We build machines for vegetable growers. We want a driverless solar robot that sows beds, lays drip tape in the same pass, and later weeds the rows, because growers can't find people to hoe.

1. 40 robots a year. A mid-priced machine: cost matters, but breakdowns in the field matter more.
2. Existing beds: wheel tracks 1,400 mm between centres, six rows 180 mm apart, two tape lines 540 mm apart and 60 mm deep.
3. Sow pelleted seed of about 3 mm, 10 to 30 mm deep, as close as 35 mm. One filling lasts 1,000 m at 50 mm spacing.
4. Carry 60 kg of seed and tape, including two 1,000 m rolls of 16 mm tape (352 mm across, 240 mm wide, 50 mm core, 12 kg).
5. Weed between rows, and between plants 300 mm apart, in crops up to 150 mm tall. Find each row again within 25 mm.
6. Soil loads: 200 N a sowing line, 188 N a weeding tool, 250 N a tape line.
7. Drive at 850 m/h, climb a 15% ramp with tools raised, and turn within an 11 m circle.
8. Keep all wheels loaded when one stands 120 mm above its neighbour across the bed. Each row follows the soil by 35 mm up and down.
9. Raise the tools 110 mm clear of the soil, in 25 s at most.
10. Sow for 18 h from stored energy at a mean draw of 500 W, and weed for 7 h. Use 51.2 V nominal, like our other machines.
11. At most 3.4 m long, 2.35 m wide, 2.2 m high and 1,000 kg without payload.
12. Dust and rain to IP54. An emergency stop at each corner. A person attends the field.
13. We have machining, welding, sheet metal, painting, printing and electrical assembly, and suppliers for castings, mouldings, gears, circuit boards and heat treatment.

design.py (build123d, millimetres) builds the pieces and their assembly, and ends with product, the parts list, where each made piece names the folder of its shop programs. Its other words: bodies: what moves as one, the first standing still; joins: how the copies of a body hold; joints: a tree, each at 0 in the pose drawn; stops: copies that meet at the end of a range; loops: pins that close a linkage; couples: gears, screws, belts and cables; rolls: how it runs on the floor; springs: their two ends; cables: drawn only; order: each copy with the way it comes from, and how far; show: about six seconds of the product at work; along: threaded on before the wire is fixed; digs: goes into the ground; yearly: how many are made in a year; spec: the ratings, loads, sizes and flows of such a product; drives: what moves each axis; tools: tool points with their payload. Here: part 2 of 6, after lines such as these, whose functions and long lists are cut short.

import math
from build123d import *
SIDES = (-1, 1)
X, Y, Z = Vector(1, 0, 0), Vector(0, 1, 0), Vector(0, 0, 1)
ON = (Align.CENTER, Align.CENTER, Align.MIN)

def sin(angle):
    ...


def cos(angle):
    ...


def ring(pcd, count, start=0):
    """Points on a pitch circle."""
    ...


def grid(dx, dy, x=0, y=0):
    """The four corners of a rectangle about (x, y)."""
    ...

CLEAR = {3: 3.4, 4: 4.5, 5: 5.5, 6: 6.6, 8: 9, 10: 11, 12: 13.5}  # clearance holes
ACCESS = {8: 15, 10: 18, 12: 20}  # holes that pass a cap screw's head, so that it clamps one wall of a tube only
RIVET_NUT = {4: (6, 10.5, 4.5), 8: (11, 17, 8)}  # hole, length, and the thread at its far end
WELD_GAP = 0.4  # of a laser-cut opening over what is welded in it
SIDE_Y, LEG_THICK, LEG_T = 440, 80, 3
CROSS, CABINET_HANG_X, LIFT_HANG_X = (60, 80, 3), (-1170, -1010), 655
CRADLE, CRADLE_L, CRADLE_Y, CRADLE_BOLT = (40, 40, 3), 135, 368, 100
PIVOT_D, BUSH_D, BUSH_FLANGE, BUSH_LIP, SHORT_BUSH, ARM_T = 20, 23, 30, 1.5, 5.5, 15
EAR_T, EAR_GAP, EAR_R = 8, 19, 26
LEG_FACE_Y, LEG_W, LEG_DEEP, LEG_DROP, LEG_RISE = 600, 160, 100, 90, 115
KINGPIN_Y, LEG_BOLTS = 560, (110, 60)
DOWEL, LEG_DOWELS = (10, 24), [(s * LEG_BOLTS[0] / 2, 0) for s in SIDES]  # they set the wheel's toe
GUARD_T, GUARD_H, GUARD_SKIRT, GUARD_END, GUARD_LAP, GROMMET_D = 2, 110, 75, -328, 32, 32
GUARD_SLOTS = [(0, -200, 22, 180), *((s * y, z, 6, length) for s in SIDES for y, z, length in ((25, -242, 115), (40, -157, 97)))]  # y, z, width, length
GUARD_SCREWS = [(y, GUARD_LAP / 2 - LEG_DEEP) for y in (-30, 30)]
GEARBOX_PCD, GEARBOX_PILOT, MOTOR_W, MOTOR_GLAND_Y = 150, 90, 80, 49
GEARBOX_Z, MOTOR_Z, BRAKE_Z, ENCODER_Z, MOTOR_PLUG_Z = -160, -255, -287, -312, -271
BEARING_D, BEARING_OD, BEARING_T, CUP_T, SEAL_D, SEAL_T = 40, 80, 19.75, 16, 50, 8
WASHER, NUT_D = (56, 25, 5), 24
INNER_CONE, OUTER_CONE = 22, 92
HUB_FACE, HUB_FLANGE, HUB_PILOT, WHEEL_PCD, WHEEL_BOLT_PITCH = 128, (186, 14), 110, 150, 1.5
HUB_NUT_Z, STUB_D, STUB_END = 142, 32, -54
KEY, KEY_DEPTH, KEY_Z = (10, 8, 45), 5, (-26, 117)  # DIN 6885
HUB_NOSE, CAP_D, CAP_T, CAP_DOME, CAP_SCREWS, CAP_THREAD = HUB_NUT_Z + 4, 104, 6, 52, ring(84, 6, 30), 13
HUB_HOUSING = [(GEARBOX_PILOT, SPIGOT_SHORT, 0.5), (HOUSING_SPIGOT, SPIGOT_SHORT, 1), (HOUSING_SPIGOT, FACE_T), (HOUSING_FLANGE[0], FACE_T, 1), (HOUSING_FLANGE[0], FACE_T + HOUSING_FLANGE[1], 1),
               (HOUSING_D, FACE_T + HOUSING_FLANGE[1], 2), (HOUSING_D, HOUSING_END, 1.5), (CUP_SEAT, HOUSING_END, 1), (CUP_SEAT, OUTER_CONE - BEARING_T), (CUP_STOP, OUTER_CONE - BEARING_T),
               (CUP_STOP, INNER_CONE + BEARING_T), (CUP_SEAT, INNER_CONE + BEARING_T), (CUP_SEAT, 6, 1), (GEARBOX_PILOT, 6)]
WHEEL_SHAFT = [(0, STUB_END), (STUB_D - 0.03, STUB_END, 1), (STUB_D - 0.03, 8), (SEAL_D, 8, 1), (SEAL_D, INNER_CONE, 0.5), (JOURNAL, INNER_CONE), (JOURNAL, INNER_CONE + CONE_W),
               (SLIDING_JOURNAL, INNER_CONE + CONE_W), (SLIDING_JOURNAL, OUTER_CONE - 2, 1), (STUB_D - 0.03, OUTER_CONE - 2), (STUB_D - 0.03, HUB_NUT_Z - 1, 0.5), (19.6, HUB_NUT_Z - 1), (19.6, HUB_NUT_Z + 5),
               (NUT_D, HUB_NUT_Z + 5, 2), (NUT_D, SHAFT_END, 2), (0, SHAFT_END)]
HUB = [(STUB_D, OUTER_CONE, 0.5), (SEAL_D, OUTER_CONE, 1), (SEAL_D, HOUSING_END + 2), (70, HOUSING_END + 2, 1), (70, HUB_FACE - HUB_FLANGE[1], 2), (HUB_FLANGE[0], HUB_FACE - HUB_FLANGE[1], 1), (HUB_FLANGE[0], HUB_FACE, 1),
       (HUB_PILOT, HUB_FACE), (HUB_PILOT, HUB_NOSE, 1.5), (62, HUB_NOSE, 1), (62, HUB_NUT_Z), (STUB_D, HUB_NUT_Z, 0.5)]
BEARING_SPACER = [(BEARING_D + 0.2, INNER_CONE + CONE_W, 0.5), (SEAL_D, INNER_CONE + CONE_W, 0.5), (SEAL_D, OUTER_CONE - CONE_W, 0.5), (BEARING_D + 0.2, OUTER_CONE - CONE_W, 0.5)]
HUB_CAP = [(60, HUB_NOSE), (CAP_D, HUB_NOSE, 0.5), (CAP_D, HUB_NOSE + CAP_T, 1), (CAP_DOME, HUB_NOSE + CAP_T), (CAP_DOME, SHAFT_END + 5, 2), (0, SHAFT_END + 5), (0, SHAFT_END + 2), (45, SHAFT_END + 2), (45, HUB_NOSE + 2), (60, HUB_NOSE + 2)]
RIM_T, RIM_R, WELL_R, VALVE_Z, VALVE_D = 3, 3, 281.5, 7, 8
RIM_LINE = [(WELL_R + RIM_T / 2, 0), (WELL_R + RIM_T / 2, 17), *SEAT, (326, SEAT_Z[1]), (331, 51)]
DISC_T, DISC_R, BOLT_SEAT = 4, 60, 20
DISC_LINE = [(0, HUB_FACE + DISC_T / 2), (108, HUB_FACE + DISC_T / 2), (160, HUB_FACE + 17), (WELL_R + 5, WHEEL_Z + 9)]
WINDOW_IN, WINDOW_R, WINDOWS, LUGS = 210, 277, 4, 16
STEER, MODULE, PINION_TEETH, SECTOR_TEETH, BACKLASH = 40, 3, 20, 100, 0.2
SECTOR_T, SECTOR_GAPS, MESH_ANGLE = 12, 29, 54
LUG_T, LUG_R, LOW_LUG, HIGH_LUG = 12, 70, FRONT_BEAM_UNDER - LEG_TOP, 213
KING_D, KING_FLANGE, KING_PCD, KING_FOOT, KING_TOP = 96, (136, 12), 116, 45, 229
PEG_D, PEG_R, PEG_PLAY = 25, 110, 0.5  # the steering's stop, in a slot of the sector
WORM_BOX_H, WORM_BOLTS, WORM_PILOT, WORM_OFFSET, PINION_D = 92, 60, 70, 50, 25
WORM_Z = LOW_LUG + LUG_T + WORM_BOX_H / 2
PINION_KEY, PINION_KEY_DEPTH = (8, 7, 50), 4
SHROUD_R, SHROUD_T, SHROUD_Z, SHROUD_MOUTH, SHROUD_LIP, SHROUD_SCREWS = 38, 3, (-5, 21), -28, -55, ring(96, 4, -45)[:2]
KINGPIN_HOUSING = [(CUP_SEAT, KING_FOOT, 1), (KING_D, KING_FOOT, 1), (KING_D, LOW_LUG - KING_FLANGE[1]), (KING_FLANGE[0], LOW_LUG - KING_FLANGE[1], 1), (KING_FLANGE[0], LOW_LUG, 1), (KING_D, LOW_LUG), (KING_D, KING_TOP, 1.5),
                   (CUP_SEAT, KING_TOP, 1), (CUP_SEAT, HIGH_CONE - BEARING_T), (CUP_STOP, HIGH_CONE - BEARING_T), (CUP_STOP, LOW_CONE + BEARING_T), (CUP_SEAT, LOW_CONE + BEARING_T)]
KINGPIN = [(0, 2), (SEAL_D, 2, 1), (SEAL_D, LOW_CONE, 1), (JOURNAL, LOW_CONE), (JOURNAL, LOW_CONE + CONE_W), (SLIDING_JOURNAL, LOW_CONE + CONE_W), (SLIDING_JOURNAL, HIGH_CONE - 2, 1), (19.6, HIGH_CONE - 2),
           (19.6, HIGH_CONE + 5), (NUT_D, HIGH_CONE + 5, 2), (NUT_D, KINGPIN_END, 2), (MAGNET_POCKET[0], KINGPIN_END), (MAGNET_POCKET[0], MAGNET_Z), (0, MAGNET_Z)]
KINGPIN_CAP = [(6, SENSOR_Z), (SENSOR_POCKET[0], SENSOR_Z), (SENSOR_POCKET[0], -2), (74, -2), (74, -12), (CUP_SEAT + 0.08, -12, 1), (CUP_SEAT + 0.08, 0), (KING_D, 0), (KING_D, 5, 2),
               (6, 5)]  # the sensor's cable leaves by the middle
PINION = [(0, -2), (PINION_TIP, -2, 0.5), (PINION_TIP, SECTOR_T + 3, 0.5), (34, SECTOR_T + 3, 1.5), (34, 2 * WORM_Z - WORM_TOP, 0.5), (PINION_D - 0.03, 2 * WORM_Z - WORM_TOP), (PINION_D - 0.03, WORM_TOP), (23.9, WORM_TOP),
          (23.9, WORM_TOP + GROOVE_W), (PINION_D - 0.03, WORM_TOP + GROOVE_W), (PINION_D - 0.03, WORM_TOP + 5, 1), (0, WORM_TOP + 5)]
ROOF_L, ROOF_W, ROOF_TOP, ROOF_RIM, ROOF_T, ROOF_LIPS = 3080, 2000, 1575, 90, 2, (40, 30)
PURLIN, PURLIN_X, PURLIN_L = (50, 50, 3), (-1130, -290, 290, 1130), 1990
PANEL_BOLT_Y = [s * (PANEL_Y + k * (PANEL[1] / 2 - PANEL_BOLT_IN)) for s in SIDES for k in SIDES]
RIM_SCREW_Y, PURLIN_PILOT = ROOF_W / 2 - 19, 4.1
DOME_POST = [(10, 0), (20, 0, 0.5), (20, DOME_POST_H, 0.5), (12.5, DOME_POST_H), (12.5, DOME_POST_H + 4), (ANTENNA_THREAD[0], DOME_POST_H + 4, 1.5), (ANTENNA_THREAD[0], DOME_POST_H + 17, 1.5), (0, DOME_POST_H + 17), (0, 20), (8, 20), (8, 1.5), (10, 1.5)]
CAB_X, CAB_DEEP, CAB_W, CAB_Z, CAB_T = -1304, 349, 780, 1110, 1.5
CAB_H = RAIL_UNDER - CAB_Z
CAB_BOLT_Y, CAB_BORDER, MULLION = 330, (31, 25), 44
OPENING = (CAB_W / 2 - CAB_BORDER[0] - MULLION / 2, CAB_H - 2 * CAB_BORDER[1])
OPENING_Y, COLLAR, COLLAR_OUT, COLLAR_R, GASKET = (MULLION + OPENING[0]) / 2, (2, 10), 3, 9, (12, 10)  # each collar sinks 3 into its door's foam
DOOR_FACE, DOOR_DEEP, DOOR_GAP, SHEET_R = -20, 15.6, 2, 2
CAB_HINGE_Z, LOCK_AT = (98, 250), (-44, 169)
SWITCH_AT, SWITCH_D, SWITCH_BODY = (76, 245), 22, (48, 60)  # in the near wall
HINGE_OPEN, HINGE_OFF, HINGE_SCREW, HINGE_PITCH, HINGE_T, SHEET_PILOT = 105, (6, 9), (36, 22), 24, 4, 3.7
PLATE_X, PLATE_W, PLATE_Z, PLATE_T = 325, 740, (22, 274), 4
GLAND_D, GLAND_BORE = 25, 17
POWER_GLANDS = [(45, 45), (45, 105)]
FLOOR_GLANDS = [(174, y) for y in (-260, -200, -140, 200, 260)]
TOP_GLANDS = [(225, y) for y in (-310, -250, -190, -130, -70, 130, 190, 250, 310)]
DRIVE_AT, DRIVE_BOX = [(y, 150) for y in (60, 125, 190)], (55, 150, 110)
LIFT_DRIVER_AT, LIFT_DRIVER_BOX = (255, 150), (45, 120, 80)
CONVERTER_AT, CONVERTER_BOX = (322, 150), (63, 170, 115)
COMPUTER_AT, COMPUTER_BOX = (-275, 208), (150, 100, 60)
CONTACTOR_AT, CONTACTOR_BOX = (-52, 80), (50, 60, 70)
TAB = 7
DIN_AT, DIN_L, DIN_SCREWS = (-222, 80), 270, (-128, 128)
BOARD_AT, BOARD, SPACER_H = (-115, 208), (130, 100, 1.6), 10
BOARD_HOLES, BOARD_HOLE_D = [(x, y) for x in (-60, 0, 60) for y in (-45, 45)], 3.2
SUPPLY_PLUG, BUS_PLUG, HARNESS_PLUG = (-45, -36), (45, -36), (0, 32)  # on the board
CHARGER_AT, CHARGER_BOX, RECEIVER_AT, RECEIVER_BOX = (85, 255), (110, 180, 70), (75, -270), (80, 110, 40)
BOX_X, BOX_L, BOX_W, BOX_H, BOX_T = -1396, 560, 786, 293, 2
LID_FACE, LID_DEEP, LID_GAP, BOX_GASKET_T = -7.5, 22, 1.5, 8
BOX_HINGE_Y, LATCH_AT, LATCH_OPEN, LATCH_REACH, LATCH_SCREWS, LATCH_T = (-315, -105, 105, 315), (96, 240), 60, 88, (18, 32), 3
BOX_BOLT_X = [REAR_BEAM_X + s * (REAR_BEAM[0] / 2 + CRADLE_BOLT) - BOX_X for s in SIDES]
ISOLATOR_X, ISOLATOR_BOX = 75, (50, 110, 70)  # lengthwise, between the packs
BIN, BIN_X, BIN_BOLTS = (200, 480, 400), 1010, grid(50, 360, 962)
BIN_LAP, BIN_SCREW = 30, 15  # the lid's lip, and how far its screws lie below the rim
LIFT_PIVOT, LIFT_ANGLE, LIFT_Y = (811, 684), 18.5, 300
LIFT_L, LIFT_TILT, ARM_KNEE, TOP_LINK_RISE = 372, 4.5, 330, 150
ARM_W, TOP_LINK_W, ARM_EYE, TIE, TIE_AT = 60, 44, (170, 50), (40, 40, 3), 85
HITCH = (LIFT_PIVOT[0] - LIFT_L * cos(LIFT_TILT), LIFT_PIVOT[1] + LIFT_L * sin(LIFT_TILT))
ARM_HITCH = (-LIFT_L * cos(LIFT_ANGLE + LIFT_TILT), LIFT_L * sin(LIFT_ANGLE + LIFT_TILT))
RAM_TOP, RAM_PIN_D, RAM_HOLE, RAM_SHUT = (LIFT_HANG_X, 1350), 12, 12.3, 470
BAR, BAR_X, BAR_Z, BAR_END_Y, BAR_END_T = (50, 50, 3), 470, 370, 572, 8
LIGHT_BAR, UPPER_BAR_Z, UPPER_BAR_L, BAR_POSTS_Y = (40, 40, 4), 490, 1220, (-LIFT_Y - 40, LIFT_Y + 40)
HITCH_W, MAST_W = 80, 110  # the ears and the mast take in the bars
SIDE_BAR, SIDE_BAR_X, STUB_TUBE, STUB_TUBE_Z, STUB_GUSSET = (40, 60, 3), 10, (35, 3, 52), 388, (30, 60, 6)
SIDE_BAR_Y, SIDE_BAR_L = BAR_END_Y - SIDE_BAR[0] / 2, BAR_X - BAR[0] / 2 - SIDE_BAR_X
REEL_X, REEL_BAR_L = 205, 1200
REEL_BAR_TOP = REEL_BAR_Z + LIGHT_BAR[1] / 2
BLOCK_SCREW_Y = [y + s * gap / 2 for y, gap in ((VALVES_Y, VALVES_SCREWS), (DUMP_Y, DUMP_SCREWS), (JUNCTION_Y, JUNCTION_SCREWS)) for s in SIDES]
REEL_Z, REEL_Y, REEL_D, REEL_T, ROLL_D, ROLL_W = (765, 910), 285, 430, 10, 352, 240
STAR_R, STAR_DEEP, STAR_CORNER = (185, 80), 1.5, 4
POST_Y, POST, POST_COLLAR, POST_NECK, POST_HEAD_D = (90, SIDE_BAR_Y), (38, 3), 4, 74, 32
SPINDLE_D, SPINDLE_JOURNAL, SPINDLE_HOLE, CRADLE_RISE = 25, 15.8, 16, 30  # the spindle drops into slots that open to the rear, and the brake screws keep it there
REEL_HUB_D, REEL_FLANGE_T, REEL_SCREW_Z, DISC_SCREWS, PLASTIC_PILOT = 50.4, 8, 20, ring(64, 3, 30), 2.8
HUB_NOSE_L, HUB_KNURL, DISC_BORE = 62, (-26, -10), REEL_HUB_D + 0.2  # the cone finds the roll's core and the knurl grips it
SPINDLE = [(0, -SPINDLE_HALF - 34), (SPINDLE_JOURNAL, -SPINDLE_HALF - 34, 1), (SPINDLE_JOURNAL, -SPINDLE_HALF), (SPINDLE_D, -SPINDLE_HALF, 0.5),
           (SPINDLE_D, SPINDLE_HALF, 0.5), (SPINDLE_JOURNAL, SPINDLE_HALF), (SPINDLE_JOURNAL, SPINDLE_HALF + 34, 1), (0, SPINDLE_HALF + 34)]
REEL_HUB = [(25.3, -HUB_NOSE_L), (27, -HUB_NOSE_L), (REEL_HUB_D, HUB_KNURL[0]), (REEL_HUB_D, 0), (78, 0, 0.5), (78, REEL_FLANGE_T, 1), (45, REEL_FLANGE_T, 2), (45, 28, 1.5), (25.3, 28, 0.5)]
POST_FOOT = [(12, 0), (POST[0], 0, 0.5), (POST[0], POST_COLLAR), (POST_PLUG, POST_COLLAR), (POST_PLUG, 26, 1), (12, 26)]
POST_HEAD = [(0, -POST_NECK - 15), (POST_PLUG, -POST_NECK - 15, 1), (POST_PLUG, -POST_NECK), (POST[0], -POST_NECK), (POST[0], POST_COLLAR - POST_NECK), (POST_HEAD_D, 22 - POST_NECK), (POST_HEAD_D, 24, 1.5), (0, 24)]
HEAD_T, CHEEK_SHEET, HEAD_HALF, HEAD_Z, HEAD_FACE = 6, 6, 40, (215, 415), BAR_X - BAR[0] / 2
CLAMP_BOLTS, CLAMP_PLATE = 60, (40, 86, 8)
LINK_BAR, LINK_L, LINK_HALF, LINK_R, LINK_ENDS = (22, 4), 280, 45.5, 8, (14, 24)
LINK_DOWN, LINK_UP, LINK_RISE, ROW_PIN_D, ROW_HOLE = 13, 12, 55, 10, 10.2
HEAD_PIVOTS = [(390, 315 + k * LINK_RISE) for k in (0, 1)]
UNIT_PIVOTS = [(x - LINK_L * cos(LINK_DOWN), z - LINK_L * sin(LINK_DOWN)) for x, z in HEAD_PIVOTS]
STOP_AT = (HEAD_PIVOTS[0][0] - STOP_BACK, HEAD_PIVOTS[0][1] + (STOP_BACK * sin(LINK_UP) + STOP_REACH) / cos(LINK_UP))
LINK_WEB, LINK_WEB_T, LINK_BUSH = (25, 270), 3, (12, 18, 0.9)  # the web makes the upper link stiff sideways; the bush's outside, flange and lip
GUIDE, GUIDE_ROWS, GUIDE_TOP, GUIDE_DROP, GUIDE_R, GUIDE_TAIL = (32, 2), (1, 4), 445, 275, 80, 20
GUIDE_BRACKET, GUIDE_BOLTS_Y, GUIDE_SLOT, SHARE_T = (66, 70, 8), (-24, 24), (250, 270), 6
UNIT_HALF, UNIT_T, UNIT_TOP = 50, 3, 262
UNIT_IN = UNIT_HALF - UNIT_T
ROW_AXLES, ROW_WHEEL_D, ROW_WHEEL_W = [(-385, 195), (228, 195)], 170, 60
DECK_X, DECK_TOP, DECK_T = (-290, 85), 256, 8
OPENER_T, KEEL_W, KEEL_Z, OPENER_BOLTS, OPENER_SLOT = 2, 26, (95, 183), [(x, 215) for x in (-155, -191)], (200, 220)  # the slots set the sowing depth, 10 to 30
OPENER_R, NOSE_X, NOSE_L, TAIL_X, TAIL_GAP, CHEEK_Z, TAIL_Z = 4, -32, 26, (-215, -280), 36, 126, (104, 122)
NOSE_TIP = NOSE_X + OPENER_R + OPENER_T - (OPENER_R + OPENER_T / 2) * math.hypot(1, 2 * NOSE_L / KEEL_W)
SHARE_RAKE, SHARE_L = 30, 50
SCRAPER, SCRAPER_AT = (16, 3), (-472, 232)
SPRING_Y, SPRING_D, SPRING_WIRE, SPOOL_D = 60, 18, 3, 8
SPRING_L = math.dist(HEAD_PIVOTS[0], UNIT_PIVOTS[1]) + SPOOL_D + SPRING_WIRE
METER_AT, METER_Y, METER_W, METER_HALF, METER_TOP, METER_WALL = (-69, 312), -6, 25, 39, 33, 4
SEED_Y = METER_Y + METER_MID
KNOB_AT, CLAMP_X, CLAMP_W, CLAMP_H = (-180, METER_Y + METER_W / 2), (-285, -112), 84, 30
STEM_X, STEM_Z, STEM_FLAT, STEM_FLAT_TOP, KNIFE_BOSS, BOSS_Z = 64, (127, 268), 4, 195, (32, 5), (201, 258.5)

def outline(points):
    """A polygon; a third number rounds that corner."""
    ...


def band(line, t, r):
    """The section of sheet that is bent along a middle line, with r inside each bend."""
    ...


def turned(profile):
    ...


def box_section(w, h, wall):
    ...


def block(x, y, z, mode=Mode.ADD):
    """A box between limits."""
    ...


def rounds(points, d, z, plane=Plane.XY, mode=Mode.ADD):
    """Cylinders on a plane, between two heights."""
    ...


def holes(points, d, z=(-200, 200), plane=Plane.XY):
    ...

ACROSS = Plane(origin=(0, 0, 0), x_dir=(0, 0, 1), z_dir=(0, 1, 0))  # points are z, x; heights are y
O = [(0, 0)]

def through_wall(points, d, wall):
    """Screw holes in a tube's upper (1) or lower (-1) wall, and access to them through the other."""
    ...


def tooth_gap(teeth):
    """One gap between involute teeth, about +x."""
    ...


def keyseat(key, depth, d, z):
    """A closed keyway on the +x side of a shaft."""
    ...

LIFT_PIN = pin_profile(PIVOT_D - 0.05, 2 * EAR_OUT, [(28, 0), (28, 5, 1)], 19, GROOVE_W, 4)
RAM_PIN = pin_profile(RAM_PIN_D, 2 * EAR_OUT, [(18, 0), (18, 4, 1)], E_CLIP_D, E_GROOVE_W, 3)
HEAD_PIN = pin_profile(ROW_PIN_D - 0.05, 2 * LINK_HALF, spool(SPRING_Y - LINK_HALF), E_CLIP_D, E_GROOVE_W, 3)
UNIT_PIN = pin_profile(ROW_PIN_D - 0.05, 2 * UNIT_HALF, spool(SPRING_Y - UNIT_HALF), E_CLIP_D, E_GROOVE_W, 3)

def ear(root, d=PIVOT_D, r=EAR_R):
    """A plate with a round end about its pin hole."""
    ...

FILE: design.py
def make_motor_guard():
    t, half, top = GUARD_T, LEG_W / 2 + GUARD_T / 2, (GUARD_H - GUARD_T) / 2
    start, flat, corner = GUARD_END + 2 * t, LEG_W / 2 - t, 30
    with BuildPart() as p:
        extrude(Plane.XY.offset(start) * band([(-half, -GUARD_SKIRT), (-half, top), (half, top), (half, -GUARD_SKIRT)], t, t), GUARD_LAP - LEG_DEEP - start)
        extrude(Plane.YZ * outline([(-GUARD_SKIRT, start), (corner - GUARD_SKIRT, start), (-GUARD_SKIRT, start + corner)]), LEG_W, both=True, mode=Mode.SUBTRACT)
        extrude(Plane.YZ * band([(corner - GUARD_SKIRT, GUARD_END + t / 2), (top, GUARD_END + t / 2), (top, start + 20)], t, t), flat, both=True)
        block((-LEG_W, LEG_W), (top - 8, top + t), (-LEG_DEEP - 2, 0), Mode.SUBTRACT)  # the sides lap on past the top
        with BuildSketch(Plane.YZ):
            for y, z, width, length in GUARD_SLOTS:
                with Locations((y, z)):
                    RectangleRounded(width, length, 2.5)
        extrude(amount=LEG_W, both=True, mode=Mode.SUBTRACT)  # cooling slots
        holes(GUARD_SCREWS, CLEAR[6], plane=Plane.YZ)
        holes([(MOTOR_PLUG_Z, 0)], GROMMET_D, (0, GUARD_H), ACROSS)  # passes the M23 plug on the motor's lead
    return p.part


def make_hub_housing():
    with BuildPart() as p:
        revolve(turned(HUB_HOUSING))
        holes(ring(GEARBOX_PCD, 4, 45), CLEAR[12])
    return p.part


def make_wheel_shaft():
    with BuildPart() as p:
        revolve(turned(WHEEL_SHAFT))
        for z in KEY_Z:
            extrude(keyseat(KEY, KEY_DEPTH, STUB_D, z), STUB_D, mode=Mode.SUBTRACT)
    return p.part


def make_hub():
    with BuildPart() as p:
        revolve(turned(HUB))
        holes(ring(WHEEL_PCD, 6), 14)
        holes(CAP_SCREWS, 5, (HUB_NOSE - CAP_THREAD, HUB_NOSE))
        holes(CAP_SCREWS, 4.2, (HUB_NOSE - CAP_THREAD - 2, HUB_NOSE))
        block((0, STUB_D / 2 + 3.3), (-KEY[0] / 2, KEY[0] / 2), (OUTER_CONE, HUB_NUT_Z), Mode.SUBTRACT)
    return p.part


def make_bearing_spacer():
    """Ground to length for the bearings' play, so that the nut clamps hub, cones and spacer hard against the shaft's collar."""
    with BuildPart() as p:
        revolve(turned(BEARING_SPACER))
    return p.part


def make_hub_cap():
    with BuildPart() as p:
        revolve(turned(HUB_CAP))
        holes(CAP_SCREWS, CLEAR[5])
    return p.part


def make_thrust_washer():
    with BuildPart() as p:
        rounds(O, WASHER[0], (0, WASHER[2]))
        holes(O, WASHER[1])
    return p.part


def make_inner_rim_half():
    with BuildPart() as p:
        revolve(Plane.XZ * band(RIM_LINE, RIM_T, RIM_R))
    return p.part


def make_outer_rim_half():
    with BuildPart() as p:
        revolve(Plane.XZ * band(RIM_LINE, RIM_T, RIM_R))
        holes([(0, VALVE_Z)], VALVE_D, (WELL_R - 3, WELL_R + 6), Plane.YZ)
    return p.part


def make_wheel_disc():
    with BuildPart() as p:
        revolve(Plane.XZ * band(DISC_LINE, DISC_T, DISC_R))
        rounds(O, 2 * WELL_R, (0, 200), mode=Mode.INTERSECT)
        holes(ring(2 * (WINDOW_IN + WINDOW_R), WINDOWS), 2 * WINDOW_R)
        holes(O, HUB_PILOT + 0.4)
        with Locations(*[(*at, HUB_FACE) for at in ring(WHEEL_PCD, 6)]):
            Cone(BOLT_SEAT / 2 - DISC_T * sin(30) / cos(30), BOLT_SEAT / 2, DISC_T, align=ON, mode=Mode.SUBTRACT)
    return p.part


# ================================================================ Steering: z up along the kingpin, x forward
def make_kingpin_housing():
    with BuildPart() as p:
        revolve(turned(KINGPIN_HOUSING))
        holes(ring(KING_PCD, 4, 45), CLEAR[10], (0, KING_TOP))
    return p.part


def make_kingpin():
    with BuildPart() as p:
        revolve(turned(KINGPIN))
    return p.part


SECTOR_STEP = 360 / SECTOR_TEETH
SECTOR_TIP = MODULE * (SECTOR_TEETH + 2) / 2


def sector_blank():
    """y is outboard; the teeth look forward and inboard."""
    ends = [-MESH_ANGLE + s * SECTOR_STEP * (SECTOR_GAPS - 1.4) / 2 for s in SIDES]
    spot, swing = (lambda a, r=SECTOR_TIP: (r * cos(a), r * sin(a))), STEER - math.degrees(PEG_PLAY / PEG_R)
    with BuildLine() as slot:
        CenterArc((0, 0), PEG_R, -MESH_ANGLE - swing, 2 * swing)
    with BuildSketch() as sketch:
        with BuildLine():
            ThreePointArc(spot(ends[0]), spot(-MESH_ANGLE), spot(ends[1]))
            Polyline(spot(ends[1]), spot(ends[1], SECTOR_TIP - 15), (LEG_W / 2 - 5, 48), (5 - LEG_W / 2, 48), (5 - LEG_W / 2, -55), spot(ends[0], SECTOR_TIP - 15), spot(ends[0]))
        make_face()
        fillet(sketch.vertices().filter_by(lambda v: math.hypot(v.X, v.Y) < 100), 10)
        Circle(SEAL_D / 2 + 0.15, mode=Mode.SUBTRACT)
        with Locations(*grid(*LEG_BOLTS)):
            Circle(CLEAR[12] / 2, mode=Mode.SUBTRACT)
        with Locations(*LEG_DOWELS):
            Circle((DOWEL[0] + 0.05) / 2, mode=Mode.SUBTRACT)
        SlotArc(slot.line.edge(), PEG_D + 2 * PEG_PLAY, mode=Mode.SUBTRACT)
    return sketch.sketch


def make_steering_sector():
    gap = tooth_gap(SECTOR_TEETH)
    with BuildPart() as p:
        extrude(sector_blank(), SECTOR_T / 2, both=True)
        with BuildSketch():
            with PolarLocations(0, SECTOR_GAPS, -MESH_ANGLE - SECTOR_STEP * (SECTOR_GAPS - 1) / 2, SECTOR_STEP * SECTOR_GAPS):
                add(gap)
        extrude(amount=SECTOR_T, both=True, mode=Mode.SUBTRACT)
    return p.part


def make_steering_pinion():
    gap = tooth_gap(PINION_TEETH)
    with BuildPart() as p:
        revolve(turned(PINION))
        with BuildSketch(Plane.XY.offset(-5)):
            with PolarLocations(0, PINION_TEETH, 180 / PINION_TEETH):
                add(gap)
        extrude(amount=SECTOR_T + 10, mode=Mode.SUBTRACT)
        extrude(keyseat(PINION_KEY, PINION_KEY_DEPTH, PINION_D, WORM_Z), PINION_D, mode=Mode.SUBTRACT)
    return p.part


def make_pinion_guard():
    """About the pinion's axis, with its mouth toward the sector at -x."""
    out, (floor, roof) = SHROUD_R + SHROUD_T, SHROUD_Z
    with BuildPart() as p:
        extrude(Plane.XY.offset(floor - SHROUD_T) * outline([(SHROUD_LIP, -out, 8), (out, -out, out - 1), (out, out, out - 1), (SHROUD_LIP, out, 8)]), roof - floor + 2 * SHROUD_T)
        rounds(SHROUD_SCREWS, 18, (roof, roof + 12))
        rounds(SHROUD_SCREWS, 12, (roof, LOW_LUG))
        holes(O, 2 * SHROUD_R, SHROUD_Z)
        block((SHROUD_MOUTH, 0), (-SHROUD_R, SHROUD_R), SHROUD_Z, Mode.SUBTRACT)
        block((SHROUD_LIP, SHROUD_MOUTH), (-out, out), SHROUD_Z, Mode.SUBTRACT)
        holes(O, 36, (roof, LOW_LUG))
        block((SHROUD_LIP, 0), (-18, 18), (roof, LOW_LUG), Mode.SUBTRACT)  # slides on past the shaft
        holes(SHROUD_SCREWS, CLEAR[5])
    return p.part


def make_kingpin_cap():
    with BuildPart() as p:
        revolve(turned(KINGPIN_CAP))
    return p.part


# ================================================================ Roof
def make_purlin():
    with BuildPart() as p:
        extrude(box_section(*PURLIN), PURLIN_L / 2, both=True)
        holes([(s * SIDE_Y, 0) for s in SIDES], RIVET_NUT[8][0], (-PURLIN[1], 0), ACROSS)
        through_wall([(y, 0) for y in PANEL_BOLT_Y], 8, 1)
        holes([(s * RIM_SCREW_Y, 0) for s in SIDES], PURLIN_PILOT, (-PURLIN[1], 0), ACROSS)
    return p.part


def rim_section():
    """The roof's rim: its outer face on x = 0, its lips toward -x, its underside on y = 0."""
    t = ROOF_T
    return band([(-ROOF_LIPS[1], t / 2), (-t / 2, t / 2), (-t / 2, ROOF_RIM - t / 2), (-ROOF_LIPS[0], ROOF_RIM - t / 2)], t, t)


def mitre(corner, side):
    """What a mitre takes off the lips at one end, seen from above."""
    bend = 2 * ROOF_T
    return ACROSS * outline([(corner - side * bend, -bend), (corner + side, -bend), (corner + side, -50), (corner - side * 50, -50)])


def make_right_side_rim():
    with BuildPart() as p:
        extrude(Plane.XY.offset(1) * rim_section(), ROOF_L / 2 - 1)
        extrude(mitre(ROOF_L / 2, 1), 2 * ROOF_RIM, both=True, mode=Mode.SUBTRACT)
        holes([(x, RIM_SCREW_Y - ROOF_W / 2) for x in PURLIN_X if x > 0], CLEAR[5], (-1, 10), ACROSS)
    return p.part


def make_left_side_rim():
    right = make_right_side_rim()
    with BuildPart() as p:
        add(right)
        mirror(about=Plane.YZ, mode=Mode.REPLACE)
    return p.part


def make_end_rim():
    with BuildPart() as p:
        extrude(rim_section(), ROOF_W / 2 - 2 * ROOF_T, both=True)
        for s in SIDES:
            extrude(mitre(s * ROOF_W / 2, s), 2 * ROOF_RIM, both=True, mode=Mode.SUBTRACT)
    return p.part


def make_antenna_post():
    with BuildPart() as p:
        revolve(turned(DOME_POST))
    return p.part


# ================================================================ Cabinet and battery box
def tub_section(w, h, t):
    return Plane.YZ * band([(t / 2 - w / 2, h), (t / 2 - w / 2, t / 2), (w / 2 - t / 2, t / 2), (w / 2 - t / 2, h)], t, SHEET_R)


def pan(face, deep, y, z, tongue=0, short=0, sill=True):
    """A door's skin and its returns. The return at y[0] may be short or end in a tongue, and the lower one may be left off."""
    t, edge, mid, tip = CAB_T, CAB_T + SHEET_R, face + CAB_T / 2, face + deep
    way = math.copysign(1, y[1] - y[0])
    ya, yb = y[0] + way * t / 2, y[1] - way * t / 2
    start = [(tip - t / 2, ya - way * tongue), (tip - t / 2, ya)] if tongue else [(tip - short, ya)]
    extrude(Plane.XY.offset(z[0] + edge) * band([*start, (mid, ya), (mid, yb), (tip, yb)], t, SHEET_R), z[1] - z[0] - 2 * edge)
    foot = [(tip, z[0] + t / 2), (mid, z[0] + t / 2)] if sill else [(mid, z[0] + edge)]
    extrude(Plane.XZ.offset(-sum(y) / 2) * band([*foot, (mid, z[1] - t / 2), (tip, z[1] - t / 2)], t, SHEET_R), abs(y[1] - y[0]) / 2 - edge, both=True)


def floor_screws(at, box):
    return [(at[0], at[1] + s * (box[1] / 2 - 12)) for s in SIDES]


def tab_screws(at, box):
    return [(at[0], at[1] + s * (box[1] / 2 + TAB)) for s in SIDES]


PLATE_UNITS = [*((at, DRIVE_BOX) for at in DRIVE_AT), (LIFT_DRIVER_AT, LIFT_DRIVER_BOX), (CONVERTER_AT, CONVERTER_BOX), (COMPUTER_AT, COMPUTER_BOX), (CONTACTOR_AT, CONTACTOR_BOX)]
UNIT_SCREWS = [p for at, box in PLATE_UNITS for p in tab_screws(at, box)]
RAIL_SCREWS = [(DIN_AT[0] + y, DIN_AT[1]) for y in DIN_SCREWS]
STANDOFFS = [(BOARD_AT[0] - x, BOARD_AT[1] + y) for x, y in BOARD_HOLES]
FLOOR_SCREWS = floor_screws(CHARGER_AT, CHARGER_BOX) + floor_screws(RECEIVER_AT, RECEIVER_BOX)
CAB_BOLTS = [(x - CAB_X, s * CAB_BOLT_Y) for x in CABINET_HANG_X for s in SIDES]
CAB_HINGE = (DOOR_FACE - HINGE_OFF[0], CAB_W / 2 + HINGE_OFF[1])
BOX_HINGE = (LID_FACE - HINGE_OFF[0], -HINGE_OFF[1])
CAB_SCREW_Z = [z + s * HINGE_PITCH / 2 for z in CAB_HINGE_Z for s in SIDES]
BOX_SCREW_Y = [y + s * HINGE_PITCH / 2 for y in BOX_HINGE_Y for s in SIDES]
ISOLATOR_SCREWS = [(ISOLATOR_X + y, x) for x, y in floor_screws((0, 0), ISOLATOR_BOX)]


def make_cabinet_tub():
    with BuildPart() as p:
        extrude(tub_section(CAB_W, CAB_H - CAB_T, CAB_T), CAB_DEEP - CAB_T)
        extrude(Plane.XZ * outline([(CAB_DEEP, CAB_H), (CAB_DEEP - 6, CAB_H), (CAB_DEEP, CAB_H - 6)]), CAB_W, both=True, mode=Mode.SUBTRACT)  # clears the hood's bend
        holes(POWER_GLANDS + FLOOR_GLANDS, GLAND_D + 0.4, (-1, 5))
        holes(FLOOR_SCREWS, CLEAR[4], (-1, 5))
        holes([SWITCH_AT], SWITCH_D + 0.4, (0, CAB_W), Plane.XZ)
        holes([(CAB_HINGE[0] + HINGE_SCREW[0], z) for z in CAB_SCREW_Z], SHEET_PILOT, (-CAB_W, CAB_W), Plane.XZ)
    return p.part


def make_cabinet_hood():
    top, back = CAB_H - CAB_T / 2, CAB_DEEP - CAB_T / 2
    with BuildPart() as p:
        extrude(Plane.XZ * band([(0, top), (back, top), (back, 0)], CAB_T, SHEET_R), CAB_W / 2, both=True)
        holes(CAB_BOLTS, CLEAR[10], (0, CAB_H))
        holes(TOP_GLANDS, GLAND_D + 0.4, (0, CAB_H))
    return p.part


def make_cabinet_frame():
    with BuildPart() as p:
        with BuildSketch(Plane.YZ):
            with Locations((0, CAB_H / 2)):
                RectangleRounded(CAB_W, CAB_H, 3)
            with Locations(*[(s * OPENING_Y, CAB_H / 2) for s in SIDES]):
                RectangleRounded(*OPENING, COLLAR_R - COLLAR_OUT, mode=Mode.SUBTRACT)
        extrude(amount=-CAB_T)
    return p.part


COLLAR_HALF = [size / 2 + COLLAR_OUT for size in OPENING]


def make_door_collar():
    """A ring of flat bar round an opening; the weld closes its seam, which lies below."""
    w, h = COLLAR_HALF
    with BuildPart() as p:
        extrude(band([(0.5, -h), (w, -h), (w, h), (-w, h), (-w, -h), (-0.5, -h)], COLLAR[0], COLLAR_R - COLLAR[0] / 2), COLLAR[1] / 2, both=True)
    return p.part


def make_door_gasket():
    w, h = COLLAR_HALF
    with BuildPart() as p:
        with BuildSketch():
            RectangleRounded(2 * w + GASKET[0], 2 * h + GASKET[0], COLLAR_R + GASKET[0] / 2)
            RectangleRounded(2 * w - GASKET[0], 2 * h - GASKET[0], COLLAR_R - GASKET[0] / 2, mode=Mode.SUBTRACT)
        extrude(amount=GASKET[1])
    return p.part


def make_near_door():
    with BuildPart() as p:
        pan(DOOR_FACE, DOOR_DEEP, (-DOOR_GAP, DOOR_GAP - CAB_W / 2), (DOOR_GAP, CAB_H - DOOR_GAP), short=2)
        holes([(HINGE_SCREW[1] - CAB_HINGE[1], z) for z in CAB_SCREW_Z], SHEET_PILOT, plane=Plane.YZ)
        with BuildSketch(Plane.YZ):
            with Locations(LOCK_AT):
                Circle(9.6)
                Rectangle(20, 16.2, mode=Mode.INTERSECT)  # cam lock, 19 with two flats
        extrude(amount=DOOR_FACE, mode=Mode.SUBTRACT)
    return p.part


def make_far_door():
    with BuildPart() as p:
        pan(DOOR_FACE, DOOR_DEEP, (DOOR_GAP, CAB_W / 2 - DOOR_GAP), (DOOR_GAP, CAB_H - DOOR_GAP), tongue=12)  # the locked door holds this one by its tongue
        holes([(CAB_HINGE[1] - HINGE_SCREW[1], z) for z in CAB_SCREW_Z], SHEET_PILOT, plane=Plane.YZ)
    return p.part


def make_mounting_plate():
    mid, back = PLATE_X + PLATE_T / 2, CAB_DEEP - CAB_T
    with BuildPart() as p:
        extrude(Plane.XZ * band([(back, PLATE_Z[0] - 8), (mid, PLATE_Z[0] - 8), (mid, PLATE_Z[1] + 8), (back, PLATE_Z[1] + 8)], PLATE_T, PLATE_T), PLATE_W / 2, both=True)
        holes(UNIT_SCREWS + RAIL_SCREWS, 4, (0, CAB_DEEP), Plane.YZ)
        holes(STANDOFFS, 3, (0, CAB_DEEP), Plane.YZ)
    return p.part


def make_row_board():
    with BuildPart() as p:
        Box(*BOARD, align=ON)
        holes(BOARD_HOLES + [(HARNESS_PLUG[0] + s * 63.5 / 2, HARNESS_PLUG[1]) for s in SIDES], BOARD_HOLE_D)  # standoffs, and the locking screws of a 37-way D-sub
    return p.part


BOX_BOLTS = [(x, s * CRADLE_Y) for x in BOX_BOLT_X for s in SIDES]
BOX_GLANDS = [(x + CAB_X - BOX_X, y) for x, y in POWER_GLANDS]


def make_battery_tub():
    with BuildPart() as p:
        extrude(tub_section(BOX_W, BOX_H - BOX_T, BOX_T), BOX_L)
        holes(BOX_BOLTS, CLEAR[10], (-1, 5))
        holes([(BOX_HINGE[0] + HINGE_SCREW[0], y) for y in BOX_SCREW_Y], SHEET_PILOT, (-1, 5))
        holes(ISOLATOR_SCREWS, CLEAR[4], (-1, 5))
        holes([(LATCH_AT[0] + x, LATCH_AT[1]) for x in LATCH_SCREWS], SHEET_PILOT, (-BOX_W, BOX_W), Plane.XZ)
    return p.part


def make_battery_box_top():
    with BuildPart() as p:
        block((0, BOX_L), (-BOX_W / 2, BOX_W / 2), (-BOX_T, 0))
        holes(BOX_GLANDS, GLAND_D + 0.4)
    return p.part


def make_battery_box_end():
    half = BOX_W / 2 + CAB_T + 0.2
    with BuildPart() as p:
        pan(-CAB_T - SHEET_R, LID_DEEP, (-half, half), (-CAB_T - 0.02, BOX_H + CAB_T + 0.02))
    return p.part


def make_battery_door():
    over = CAB_T + LID_GAP
    with BuildPart() as p:
        pan(LID_FACE, LID_DEEP, (-BOX_W / 2 - over, BOX_W / 2 + over), (-over, BOX_H + over), sill=False)
        holes([(y, BOX_HINGE[1] + HINGE_SCREW[1]) for y in BOX_SCREW_Y], SHEET_PILOT, plane=Plane.YZ)
    return p.part


def make_battery_gasket():
    with BuildPart() as p:
        with BuildSketch(Plane.YZ):
            with Locations((0, BOX_H / 2)):
                RectangleRounded(BOX_W + 2, BOX_H + 2, 2)
                RectangleRounded(BOX_W - 18, BOX_H - 18, 4, mode=Mode.SUBTRACT)
        extrude(amount=BOX_GASKET_T)
    return p.part


def make_seed_bin_tub():
    deep, width, high = BIN
    side = (deep - CAB_T) / 2
    with BuildPart() as p:
        extrude(Plane.XZ * band([(-side, high), (-side, CAB_T / 2), (side, CAB_T / 2), (side, high)], CAB_T, SHEET_R), width / 2, both=True)
        holes([(x - BIN_X, y) for x, y in BIN_BOLTS], CLEAR[8], (-1, 5))
    return p.part


def make_seed_bin_end():
    deep, width, high = BIN
    bend = SHEET_R + CAB_T
    with BuildPart() as p:
        extrude(Plane.XZ * outline([(-deep / 2, high), (-deep / 2, 0, bend), (deep / 2, 0, bend), (deep / 2, high)]), CAB_T / 2, both=True)
        holes([(high - BIN_SCREW, 0)], CLEAR[6], plane=ACROSS)
    return p.part


def make_seed_bin_lid():
    """x looks down; the bends rest on the bin's ends."""
    deep, width, high = BIN
    half_w, half_d = width / 2 + 2 * CAB_T, deep / 2 + CAB_T + 1
    with BuildPart() as p:
        pan(0, BIN_LAP, (-half_w, half_w), (-half_d, half_d))
        holes([(0, BIN_SCREW + CAB_T + SHEET_R)], CLEAR[6], (-width, width), ACROSS)
    return p.part


# ================================================================ Lift and toolbar
def make_lift_arm():
    with BuildPart() as p:
        with BuildSketch():
            add(band([(0, 0), (-ARM_KNEE, 0), ARM_HITCH], ARM_W, 20))
            with Locations((0, 0), ARM_HITCH):
                Circle(ARM_W / 2)
            with Locations((-ARM_EYE[0], ARM_EYE[1])):
                Circle(18)
                add(outline([(-60, -30), (60, -30), (18 * sin(45), 18 * cos(45)), (-18 * sin(45), 18 * cos(45))]))
        extrude(amount=ARM_T / 2, both=True)
        holes([(0, 0), ARM_HITCH], BUSH_D)
        holes([(-ARM_EYE[0], ARM_EYE[1])], RAM_HOLE)
    return p.part


def make_lift_tie():
    with BuildPart() as p:
        extrude(box_section(*TIE), LIFT_Y - ARM_T / 2, both=True)
        holes(O, 5, (-TIE[1], 0), ACROSS)  # vent
    return p.part


def make_top_link():
    with BuildPart() as p:
        with BuildSketch():
            with Locations((-LIFT_L / 2, 0)):
                SlotCenterToCenter(LIFT_L, TOP_LINK_W)
        extrude(amount=ARM_T / 2, both=True)
        holes([(0, 0), (-LIFT_L, 0)], BUSH_D)
    return p.part


def make_lift_pin():
    with BuildPart() as p:
        revolve(turned(LIFT_PIN))
    return p.part


def make_actuator_pin():
    with BuildPart() as p:
        revolve(turned(RAM_PIN))
    return p.part


def make_toolbar_tube():
    with BuildPart() as p:
        extrude(box_section(*BAR), BAR_END_Y, both=True)
        holes(O, 6, (-BAR[1], 0), ACROSS)  # vent and drain
    return p.part


def make_upper_bar():
    with BuildPart() as p:
        extrude(box_section(*LIGHT_BAR), UPPER_BAR_L / 2, both=True)
        holes([(-y, 0) for y in BLOCK_SCREW_Y], 4, (0, LIGHT_BAR[1]), ACROSS)
    return p.part


def make_toolbar_post():
    height = UPPER_BAR_Z - BAR_Z - (BAR[1] + LIGHT_BAR[1]) / 2
    with BuildPart() as p:
        extrude(box_section(*LIGHT_BAR), height)
        holes([(height / 2, 0)], 5, (0, LIGHT_BAR[1]), ACROSS)  # vent
    return p.part


def make_toolbar_end_plate():
    top = UPPER_BAR_Z - LIGHT_BAR[1] / 2 - BAR_Z
    with BuildPart() as p:
        extrude(outline([(26, -32, 4), (26, top, 4), (-85, top, 60), (-85, -8, 4), (-40, -32, 4)]), BAR_END_T / 2, both=True)
    return p.part


def make_toolbar_stub():
    with BuildPart() as p:
        rounds(O, STUB_TUBE[0], (0, STUB_TUBE[2]))
        holes(O, STUB_TUBE[0] - 2 * STUB_TUBE[1])
    return p.part


def make_stub_gusset():
    w, h, t = STUB_GUSSET
    with BuildPart() as p:
        extrude(outline([(0, 0), (w, 0), (w, t), (t, h), (0, h)]), t / 2, both=True)
    return p.part


def make_side_bar():
    with BuildPart() as p:
        extrude(box_section(*SIDE_BAR), SIDE_BAR_L)
        holes([(REEL_X - SIDE_BAR_X, 0)], ACCESS[12], plane=ACROSS)
    return p.part


def make_reel_bar():
    with BuildPart() as p:
        extrude(box_section(*LIGHT_BAR), REEL_BAR_L / 2, both=True)
        through_wall([(s * y, 0) for s in SIDES for y in POST_Y], 12, 1)
    return p.part


def bar_window(section, z):
    """An opening that a tube of the toolbar is welded in, so high above the hitch plate's pin."""
    with BuildSketch() as sketch:
        with Locations((BAR_X - HITCH[0], z)):
            RectangleRounded(section[0] + WELD_GAP, section[1] + WELD_GAP, 2 * section[2])
    return sketch.sketch


def make_hitch_ear():
    """It takes in the upper bar and stands on the toolbar tube."""
    x, bar, foot = BAR_X - HITCH[0], UPPER_BAR_Z - HITCH[1], BAR_Z + BAR[1] / 2 - HITCH[1]
    edge = lambda s: [(x + s * HITCH_W / 2, bar - 24, 15), (x + s * (BAR[0] / 2 - 2 * BAR[2]), bar - 52, 15), (x + s * (BAR[0] / 2 - 2 * BAR[2]), foot)]
    with BuildPart() as p:
        extrude(ear([(-EAR_R, 0), *edge(-1), *edge(1)[::-1], (x + HITCH_W / 2, bar + 30, 30), (EAR_R * cos(13), EAR_R * sin(13))]), EAR_T / 2, both=True)
        extrude(bar_window(LIGHT_BAR, bar), EAR_T, both=True, mode=Mode.SUBTRACT)
    return p.part


def make_mast_plate():
    """It takes in the upper bar and straddles the toolbar tube, so that it doesn't hang lower over the crop."""
    upper, lower = (z - HITCH[1] - TOP_LINK_RISE for z in (UPPER_BAR_Z, BAR_Z))
    foot, front = lower - BAR[1] / 2, MAST_W - EAR_R
    x, half = BAR_X - HITCH[0], (BAR[0] + WELD_GAP) / 2
    with BuildPart() as p:
        extrude(ear([(-EAR_R, 0), (-EAR_R, foot, 25), (front, foot, 25), (front, upper + 40, 40), (EAR_R * cos(10), EAR_R * sin(10))]), EAR_T / 2, both=True)
        for section, z in ((LIGHT_BAR, upper), (BAR, lower)):
            extrude(bar_window(section, z), EAR_T, both=True, mode=Mode.SUBTRACT)
        block((x - half, x + half), (foot - 1, lower), (-EAR_T, EAR_T), Mode.SUBTRACT)  # open below
    return p.part


def make_tape_guide():
    with BuildPart() as p:
        with BuildLine(Plane.XZ):
            FilletPolyline((0, 0), (0, -GUIDE_DROP - GUIDE_R), (-GUIDE_R - GUIDE_TAIL, -GUIDE_DROP - GUIDE_R), radius=GUIDE_R)
        with BuildSketch():
            Circle(GUIDE[0] / 2)
            Circle(GUIDE[0] / 2 - GUIDE[1], mode=Mode.SUBTRACT)
        sweep()
    return p.part


def make_guide_bracket():
    with BuildPart() as p:
        with BuildSketch():
            RectangleRounded(*GUIDE_BRACKET[:2], 6)
        extrude(amount=GUIDE_BRACKET[2])
        holes([(y, 0) for y in GUIDE_BOLTS_Y], 8)
    return p.part


def make_tape_share():
    """A fin on the outside of the guide's bend, about the bend's centre; its raked edge rides over stones."""
    r = GUIDE_R + GUIDE[0] / 2
    with BuildPart() as p:
        with BuildSketch():
            add(outline([(0, 0), (0, -r - 6), (37, -r - 6, 20), (135, -30, 10), (135, 0, 4)]))
            Circle(r, mode=Mode.SUBTRACT)
        extrude(amount=SHARE_T / 2, both=True)
    return p.part


# ================================================================ Reels
def post_length(axis_z):
    return axis_z - POST_NECK - REEL_BAR_TOP - POST_COLLAR


def make_short_post():
    with BuildPart() as p:
        rounds(O, POST[0], (0, post_length(REEL_Z[0])))
        holes(O, POST[0] - 2 * POST[1], (0, REEL_Z[0]))
    return p.part


def make_tall_post():
    with BuildPart() as p:
        rounds(O, POST[0], (0, post_length(REEL_Z[1])))
        holes(O, POST[0] - 2 * POST[1], (0, REEL_Z[1]))
    return p.part


def make_post_foot():
    with BuildPart() as p:
        revolve(turned(POST_FOOT))
    return p.part

def make_post_head():
    with BuildPart() as p:
        revolve(turned(POST_HEAD))
        with BuildSketch(Plane.XZ):
            SlotCenterPoint((-20 * cos(CRADLE_RISE), 20 * sin(CRADLE_RISE)), (0, 0), SPINDLE_HOLE)
        extrude(amount=POST_HEAD_D, both=True, mode=Mode.SUBTRACT)
        holes(O, 8, (0, 30))
    return p.part


def make_reel_spindle():
    with BuildPart() as p:
        revolve(turned(SPINDLE))
    return p.part


def make_reel_hub():
    with BuildPart() as p:
        revolve(turned(REEL_HUB))
        holes([(REEL_SCREW_Z, 0)], 6, (0, 50), ACROSS)
        holes(DISC_SCREWS, 3.9)
    return p.part


def reel_star():
    tips, roots = ring(2 * STAR_R[0], 5, 90), ring(2 * STAR_R[1], 5, 126)
    return outline([(*p, STAR_CORNER) for pair in zip(tips, roots) for p in pair])


def make_reel_disc():
    with BuildPart() as p:
        rounds(O, REEL_D, (STAR_DEEP - REEL_T, STAR_DEEP))
        extrude(reel_star(), STAR_DEEP, mode=Mode.SUBTRACT)
        holes(O, DISC_BORE)
        holes(DISC_SCREWS, PLASTIC_PILOT)
    return p.part


# ================================================================ Row unit
def make_row_head():
    with BuildPart() as p:
        block((HEAD_FACE - HEAD_T, HEAD_FACE), (-HEAD_HALF, HEAD_HALF), HEAD_Z)
        holes([(0, BAR_Z + s * CLAMP_BOLTS / 2) for s in SIDES], CLEAR[8], (0, HEAD_FACE), Plane.YZ)
        with BuildSketch(Plane.YZ):
            with Locations(*[(y, sum(GUIDE_SLOT) / 2) for y in GUIDE_BOLTS_Y]):
                SlotCenterToCenter(GUIDE_SLOT[1] - GUIDE_SLOT[0], CLEAR[8], rotation=90)
        extrude(amount=HEAD_FACE, mode=Mode.SUBTRACT)
    return p.part


def make_head_cheek():
    """Its nose, which carries the stop, lies under the upper link's web."""
    web, (low, high), (sx, sz), (px, pz) = HEAD_FACE - HEAD_T, HEAD_Z, STOP_AT, HEAD_PIVOTS[1]
    nose = [(px - 16, pz + 18, 10), (px - 16, sz + 14, 5), (sx - 13, sz + 12, 8), (sx - 13, sz - 20, 10)]
    with BuildPart() as p:
        extrude(outline([(web, low), (web, high), (px + 10, high, 6), *nose, (px + 5, low + 60, 20), (px + 5, low, 6)]), CHEEK_SHEET / 2, both=True)
        holes(HEAD_PIVOTS, ROW_HOLE)
        holes([STOP_AT], ROW_PIN_D + WELD_GAP)
    return p.part


def make_link_stop():
    with BuildPart() as p:
        rounds(O, ROW_PIN_D, (-LINK_HALF, LINK_HALF))
    return p.part


def make_clamp_plate():
    with BuildPart() as p:
        with BuildSketch():
            RectangleRounded(*CLAMP_PLATE[:2], 6)
        extrude(amount=CLAMP_PLATE[2])
        holes([(0, s * CLAMP_BOLTS / 2) for s in SIDES], CLEAR[8])
    return p.part


def make_row_link():
    w, t = LINK_BAR
    arm, back = LINK_HALF - t / 2, -LINK_L - LINK_ENDS[1]
    with BuildPart() as p:
        extrude(band([(LINK_ENDS[0], -arm), (back, -arm), (back, arm), (LINK_ENDS[0], arm)], t, LINK_R - t / 2), w / 2, both=True)
        holes([(0, 0), (-LINK_L, 0)], LINK_BUSH[0], plane=Plane.XZ)
    return p.part


def make_link_web():
    """A truss between the legs of an upper link; soil falls through its windows."""
    (start, end), half, bar = LINK_WEB, LINK_HALF - LINK_BAR[1], 12
    bay = (end - start - 2 * bar) / 4
    with BuildPart() as p:
        block((-end, -start), (-half, half), (-LINK_WEB_T, 0))
        for k, s in enumerate((1, -1, 1)):
            x = -start - bar - (k + 1) * bay
            extrude(outline([(x - bay + bar, s * (half - 8), 3), (x + bay - bar, s * (half - 8), 3), (x, s * (bar + 8 - half), 3)]), -LINK_WEB_T, mode=Mode.SUBTRACT)
    return p.part


def make_head_pin():
    with BuildPart() as p:
        revolve(turned(HEAD_PIN))
    return p.part


def make_unit_pin():
    with BuildPart() as p:
        revolve(turned(UNIT_PIN))
    return p.part


def make_row_spring():
    mean, wire = SPRING_D - SPRING_WIRE, (-SPRING_WIRE / 2, SPRING_WIRE / 2)
    eyes, coils = [(0, mean / 2), (0, SPRING_L - mean / 2)], (mean - 1, SPRING_L - mean + 1)
    with BuildPart() as p:
        rounds(O, SPRING_D, coils)
        holes(O, mean - SPRING_WIRE, coils)
        for z in (coils[0], coils[1] - SPRING_WIRE):
            block((-mean / 2, mean / 2), wire, (z, z + SPRING_WIRE))
        rounds(eyes, mean, wire, Plane.XZ)
        holes(eyes, mean - SPRING_WIRE, wire, Plane.XZ)
    return p.part


def make_row_side_plate():
    top, under = UNIT_TOP, UNIT_TOP - 34
    tail = [(-315, under, 15), (-372, 174, 14), (-402, 186, 10), (-385, 216, 4), (-480, 216, 4), (-480, 248, 6), (-366, 240, 8), (-335, top, 20)]
    post = [(70, top, 10), (96, 326, 10), (138, 326, 10), (150, 290, 10)]
    fork = [(195, 268, 30), (265, 246, 40), (342, 249, 6), (342, 152, 6), (298, 152, 6), (288, 205, 5), (240, 174, 14), (208, 182, 14), (160, under, 10), (130, 204, 8), (75, 204, 8), (60, under, 10)]
    (front, _), (back, _), (low, high) = *OPENER_BOLTS, OPENER_SLOT
    tab = [(front + 14, under, 4), (front + 14, low - 11, 6), (back - 14, low - 11, 6), (back - 14, under, 4)]
    with BuildPart() as p:
        with BuildSketch():
            add(outline(tail + post + fork + tab))
            with Locations(*[(x, (low + high) / 2) for x in (front, back)]):
                SlotCenterToCenter(high - low, CLEAR[6], rotation=90, mode=Mode.SUBTRACT)
        extrude(amount=UNIT_T / 2, both=True)
        holes(ROW_AXLES + UNIT_PIVOTS, ROW_HOLE)
    return p.part


def make_row_deck():
    with BuildPart() as p:
        block(DECK_X, (-UNIT_IN, UNIT_IN), (-DECK_T, 0))
        with BuildSketch():
            with Locations((METER_AT[0], METER_Y - 4.5)):
                RectangleRounded(38, 60, 3)  # the meter's motor and spout
            with Locations((8, 0)):
                RectangleRounded(50, 64, 8)  # the seed sensor's cable
        extrude(amount=-DECK_T, mode=Mode.SUBTRACT)
        holes([KNOB_AT], 8)
        holes([(STEM_X, 0)], KNIFE_BOSS[0] + WELD_GAP)
    return p.part


def make_wheel_scraper():
    with BuildPart() as p:
        Box(*SCRAPER, 2 * UNIT_IN)
    return p.part


def make_opener():
    """A narrow keel under the seed spout. Its cheeks spread above the soil to the side plates, and their tails turn in and down to cover the seed."""
    wing, (sole, top) = UNIT_IN - OPENER_T / 2, KEEL_Z
    flank = lambda s: [(NOSE_X - NOSE_L, SEED_Y + s * KEEL_W / 2), (-98, SEED_Y + s * KEEL_W / 2), (-138, s * wing), (TAIL_X[0], s * wing), (TAIL_X[1], SEED_Y + s * TAIL_GAP / 2)]
    edge = [(0, sole), (0, top), (-143, top), (-143, 232, 4), (-203, 232, 4), (-203, top), (DECK_X[0], top), (DECK_X[0], CHEEK_Z), (-92, CHEEK_Z), (-82, sole)]
    with BuildPart() as p:
        extrude(band([*flank(-1)[::-1], (NOSE_X, SEED_Y), *flank(1)], OPENER_T, OPENER_R), DECK_TOP)
        extrude(Plane.XZ * outline(edge), UNIT_HALF, both=True, mode=Mode.INTERSECT)
        for s in SIDES:
            root, tip = (Vector(*at) for at in flank(s)[-2:])
            tail, end = Plane(origin=root, x_dir=tip - root, z_dir=(tip - root).cross(Z)), (tip - root).length
            extrude(tail * outline([(8, CHEEK_Z), (end - 25, TAIL_Z[0]), (end, TAIL_Z[0], 4), (end, CHEEK_Z)]), OPENER_T / 2, both=True)
            extrude(tail * outline([(8, top), (end, TAIL_Z[1]), (end + 1, top)]), OPENER_T, both=True, mode=Mode.SUBTRACT)
        holes(OPENER_BOLTS, CLEAR[6], plane=Plane.XZ)
    return p.part


def make_opener_share():
    """A runner ahead of the keel, which takes the wear and lifts the row over stones."""
    (sole, top), heel = KEEL_Z, NOSE_TIP + 6
    x, z = heel + SHARE_L * cos(SHARE_RAKE), sole + SHARE_L * sin(SHARE_RAKE)
    with BuildPart() as p:
        extrude(outline([(NOSE_TIP, sole), (heel, sole), (x, z, 6), (x, z + 15, 6), (heel + 6, top), (NOSE_TIP, top)]), SHARE_T / 2, both=True)
    return p.part
